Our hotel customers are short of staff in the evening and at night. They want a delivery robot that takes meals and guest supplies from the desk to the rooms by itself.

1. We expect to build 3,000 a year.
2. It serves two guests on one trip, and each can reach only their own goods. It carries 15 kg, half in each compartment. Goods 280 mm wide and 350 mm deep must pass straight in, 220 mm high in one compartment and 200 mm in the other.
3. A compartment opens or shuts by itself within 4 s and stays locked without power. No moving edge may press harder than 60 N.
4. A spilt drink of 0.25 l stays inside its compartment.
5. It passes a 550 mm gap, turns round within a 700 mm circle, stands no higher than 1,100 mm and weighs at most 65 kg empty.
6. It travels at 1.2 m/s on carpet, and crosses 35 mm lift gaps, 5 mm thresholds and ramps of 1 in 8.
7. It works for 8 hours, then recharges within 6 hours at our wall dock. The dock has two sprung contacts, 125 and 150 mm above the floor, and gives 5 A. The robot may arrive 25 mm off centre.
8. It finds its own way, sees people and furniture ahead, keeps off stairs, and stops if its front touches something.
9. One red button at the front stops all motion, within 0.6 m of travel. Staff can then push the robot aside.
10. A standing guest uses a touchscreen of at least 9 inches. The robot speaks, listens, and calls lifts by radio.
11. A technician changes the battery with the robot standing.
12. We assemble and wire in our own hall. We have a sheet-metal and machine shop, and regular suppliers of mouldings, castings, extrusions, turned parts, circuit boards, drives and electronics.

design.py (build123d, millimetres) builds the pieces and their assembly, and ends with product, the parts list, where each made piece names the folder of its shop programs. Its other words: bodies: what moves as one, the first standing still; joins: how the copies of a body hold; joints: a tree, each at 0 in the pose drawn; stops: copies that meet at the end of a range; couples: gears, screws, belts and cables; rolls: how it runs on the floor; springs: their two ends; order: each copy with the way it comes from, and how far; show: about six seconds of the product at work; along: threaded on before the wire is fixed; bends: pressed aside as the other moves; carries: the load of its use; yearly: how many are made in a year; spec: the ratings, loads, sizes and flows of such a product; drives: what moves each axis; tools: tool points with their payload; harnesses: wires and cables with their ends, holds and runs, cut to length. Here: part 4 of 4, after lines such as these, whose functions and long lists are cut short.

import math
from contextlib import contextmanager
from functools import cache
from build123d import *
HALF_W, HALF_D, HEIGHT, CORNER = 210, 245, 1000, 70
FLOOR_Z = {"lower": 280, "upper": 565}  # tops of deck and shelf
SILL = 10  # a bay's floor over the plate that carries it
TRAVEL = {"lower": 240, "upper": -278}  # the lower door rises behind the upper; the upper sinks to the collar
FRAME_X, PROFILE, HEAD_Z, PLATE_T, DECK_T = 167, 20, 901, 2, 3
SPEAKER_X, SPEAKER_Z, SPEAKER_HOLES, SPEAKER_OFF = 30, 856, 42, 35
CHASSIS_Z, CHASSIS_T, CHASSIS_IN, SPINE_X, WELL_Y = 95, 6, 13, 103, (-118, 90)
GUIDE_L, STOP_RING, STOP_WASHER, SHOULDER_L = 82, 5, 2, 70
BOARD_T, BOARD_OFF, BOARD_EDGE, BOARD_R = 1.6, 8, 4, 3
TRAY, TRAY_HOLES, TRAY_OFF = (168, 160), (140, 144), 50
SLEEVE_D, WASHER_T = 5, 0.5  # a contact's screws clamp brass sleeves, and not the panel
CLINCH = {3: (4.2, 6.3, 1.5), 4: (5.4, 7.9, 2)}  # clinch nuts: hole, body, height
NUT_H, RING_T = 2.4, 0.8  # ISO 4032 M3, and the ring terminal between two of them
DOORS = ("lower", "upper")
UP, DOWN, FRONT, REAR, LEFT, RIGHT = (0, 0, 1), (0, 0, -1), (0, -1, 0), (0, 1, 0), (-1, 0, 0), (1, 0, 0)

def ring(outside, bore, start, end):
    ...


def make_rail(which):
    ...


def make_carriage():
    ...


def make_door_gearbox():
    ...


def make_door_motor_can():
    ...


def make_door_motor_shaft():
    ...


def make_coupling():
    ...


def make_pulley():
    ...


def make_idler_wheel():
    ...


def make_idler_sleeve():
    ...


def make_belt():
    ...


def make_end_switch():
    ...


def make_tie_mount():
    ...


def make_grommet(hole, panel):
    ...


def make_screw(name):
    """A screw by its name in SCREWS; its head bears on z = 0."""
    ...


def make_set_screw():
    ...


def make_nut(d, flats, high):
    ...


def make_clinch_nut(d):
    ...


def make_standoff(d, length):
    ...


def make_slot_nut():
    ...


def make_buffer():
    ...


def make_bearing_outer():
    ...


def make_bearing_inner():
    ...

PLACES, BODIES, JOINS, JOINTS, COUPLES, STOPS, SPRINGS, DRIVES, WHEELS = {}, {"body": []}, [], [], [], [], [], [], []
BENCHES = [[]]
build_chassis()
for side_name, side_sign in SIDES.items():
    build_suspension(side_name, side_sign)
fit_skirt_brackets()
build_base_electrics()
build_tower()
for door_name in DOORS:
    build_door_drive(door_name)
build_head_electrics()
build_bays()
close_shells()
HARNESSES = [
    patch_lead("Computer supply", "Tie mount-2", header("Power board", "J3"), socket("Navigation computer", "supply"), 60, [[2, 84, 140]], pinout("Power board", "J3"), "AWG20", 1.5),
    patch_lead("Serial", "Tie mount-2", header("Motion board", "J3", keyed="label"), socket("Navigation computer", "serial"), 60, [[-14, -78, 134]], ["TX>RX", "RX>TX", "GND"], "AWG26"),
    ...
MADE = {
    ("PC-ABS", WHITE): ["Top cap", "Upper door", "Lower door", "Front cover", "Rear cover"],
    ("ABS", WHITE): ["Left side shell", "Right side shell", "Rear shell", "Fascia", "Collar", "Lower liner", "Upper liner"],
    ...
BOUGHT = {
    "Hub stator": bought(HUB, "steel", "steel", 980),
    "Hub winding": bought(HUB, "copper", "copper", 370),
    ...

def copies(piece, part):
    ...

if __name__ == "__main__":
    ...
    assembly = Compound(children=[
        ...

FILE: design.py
        *copies("Lower rail", make_rail("lower")),  # Lower rail
        *copies("Upper rail", make_rail("upper")),  # Upper rail
        *copies("Lower carriage", make_carriage()),  # Lower carriage
        *copies("Upper carriage", make_carriage()),  # Upper carriage
        *copies("Door buffer", make_buffer()),  # Door buffer
        *copies("End switch", make_end_switch()),  # End switch
        *copies("Door gearbox", make_door_gearbox()),  # Door gearbox
        *copies("Door motor can", make_door_motor_can()),  # Door motor can
        *copies("Door motor shaft", make_door_motor_shaft()),  # Door motor shaft
        *copies("Coupling", make_coupling()),  # Coupling
        *copies("Pulley", make_pulley()),  # Pulley
        *copies("Idler sleeve", make_idler_sleeve()),  # Idler sleeve
        *copies("Idler wheel", make_idler_wheel()),  # Idler wheel
        *copies("Belt", make_belt()),  # Belt
        *copies("Bearing outer ring", make_bearing_outer()),  # Bearing outer ring
        *copies("Bearing inner ring", make_bearing_inner()),  # Bearing inner ring
        *copies("Battery grommet", make_grommet(24, CHASSIS_T)),  # Battery grommet
        *copies("Switch grommet", make_grommet(12, PLATE_T)),  # Switch grommet
        *copies("Tie mount", make_tie_mount()),  # Tie mount
        *copies("Board standoff", make_standoff(3, BOARD_OFF)),  # Board standoff
        *copies("Tray standoff", make_standoff(4, TRAY_OFF)),  # Tray standoff
        *copies("Speaker standoff", make_standoff(3, SPEAKER_OFF)),  # Speaker standoff
        *copies("Slot nut", make_slot_nut()),  # Slot nut
        *copies("Clinch standoff", ring(CLINCH[3][0], 3, 0, PLATE_T + BOARD_OFF)),  # Clinch standoff
        *copies("Clinch nut M3", make_clinch_nut(3)),  # Clinch nut M3
        *copies("Clinch nut M4", make_clinch_nut(4)),  # Clinch nut M4
        *copies("Nut M3", make_nut(3, 5.5, NUT_H)),  # Nut M3
        *copies("Washer M3", ring(7, 3.2, 0, WASHER_T)),  # Washer M3
        *copies("Washer M10", ring(20, 10.5, 0, STOP_WASHER)),  # Washer M10
        *copies("Set screw", make_set_screw()),  # Set screw
        *copies("Button screw M3x6", make_screw("Button screw M3x6")),  # Button screw M3x6
        *copies("Button screw M3x14", make_screw("Button screw M3x14")),  # Button screw M3x14
        *copies("Button screw M4x6", make_screw("Button screw M4x6")),  # Button screw M4x6
        *copies("Button screw M4x8", make_screw("Button screw M4x8")),  # Button screw M4x8
        *copies("Button screw M4x10", make_screw("Button screw M4x10")),  # Button screw M4x10
        *copies("Button screw M5x16", make_screw("Button screw M5x16")),  # Button screw M5x16
        *copies("Button screw M6x8", make_screw("Button screw M6x8")),  # Button screw M6x8
        *copies("Button screw M6x10", make_screw("Button screw M6x10")),  # Button screw M6x10
        *copies("Button screw M6x12", make_screw("Button screw M6x12")),  # Button screw M6x12
        *copies("Button screw M6x16", make_screw("Button screw M6x16")),  # Button screw M6x16
        *copies("Cap screw M3x8", make_screw("Cap screw M3x8")),  # Cap screw M3x8
        *copies("Cap screw M6x60", make_screw("Cap screw M6x60")),  # Cap screw M6x60
        *copies("Cap screw M6x70", make_screw("Cap screw M6x70")),  # Cap screw M6x70
        *copies("Cap screw M8x16", make_screw("Cap screw M8x16")),  # Cap screw M8x16
        *copies("Cap screw M8x35", make_screw("Cap screw M8x35")),  # Cap screw M8x35
        *copies("Countersunk screw M3x16", make_screw("Countersunk screw M3x16")),  # Countersunk screw M3x16
        *copies("Countersunk screw M4x8", make_screw("Countersunk screw M4x8")),  # Countersunk screw M4x8
        *copies("Countersunk screw M4x10", make_screw("Countersunk screw M4x10")),  # Countersunk screw M4x10
        *copies("Tapping screw 2.9x9.5", make_screw("Tapping screw 2.9x9.5")),  # Tapping screw 2.9x9.5
        *copies("Tapping screw 4.2x13", make_screw("Tapping screw 4.2x13")),  # Tapping screw 4.2x13
        *copies("Tapping screw 4.8x13", make_screw("Tapping screw 4.8x13")),  # Tapping screw 4.8x13
    ])

product = {
    "name": "Hotel delivery robot with two bays",
    "yearly": 3000,
    "pieces": {**{name: {"folder": name.lower().replace(" ", "_"), "material": material, "finish": finish} for (material, finish), names in MADE.items() for name in names}, **BOUGHT},
    "bodies": BODIES,
    "joins": JOINS,
    "joints": JOINTS,
    "stops": STOPS,
    "bends": [["Bumper edge-1", "Front cover-1"]],
    "couples": COUPLES,
    "springs": SPRINGS,
    "drives": DRIVES,
    "rolls": {"along": list(FRONT), "wheels": WHEELS},
    "harnesses": HARNESSES,
    "order": BENCHES[0],
    "tools": [{"on": f"{which.title()} liner-1", "at": [0, -20, FLOOR_Z[which] + SILL], "payload_kg": 7.5} for which in DOORS],
    "carries": [{"on": [f"{which.title()} liner-1"], "newtons": 74} for which in DOORS],
    "show": [
        {"light": True, "seconds": 0.3},
        {"move": {"roll": 700}, "seconds": 1.2},
        {"move": {"upper door": TRAVEL["upper"]}, "seconds": 1.3},
        {"move": {"upper door": 0}, "seconds": 1.3},
        {"move": {"roll": 1200}, "seconds": 0.9},
        {"move": {"lower door": TRAVEL["lower"]}, "seconds": 1.1},
        {"move": {"lower door": 0}, "seconds": 1.1},
    ],
    "spec": {"size": [2 * HALF_W, 2 * HALF_D, HEIGHT], "grams": 57000, "volts": 24, "watts": 60, "run_hours": 8},
}
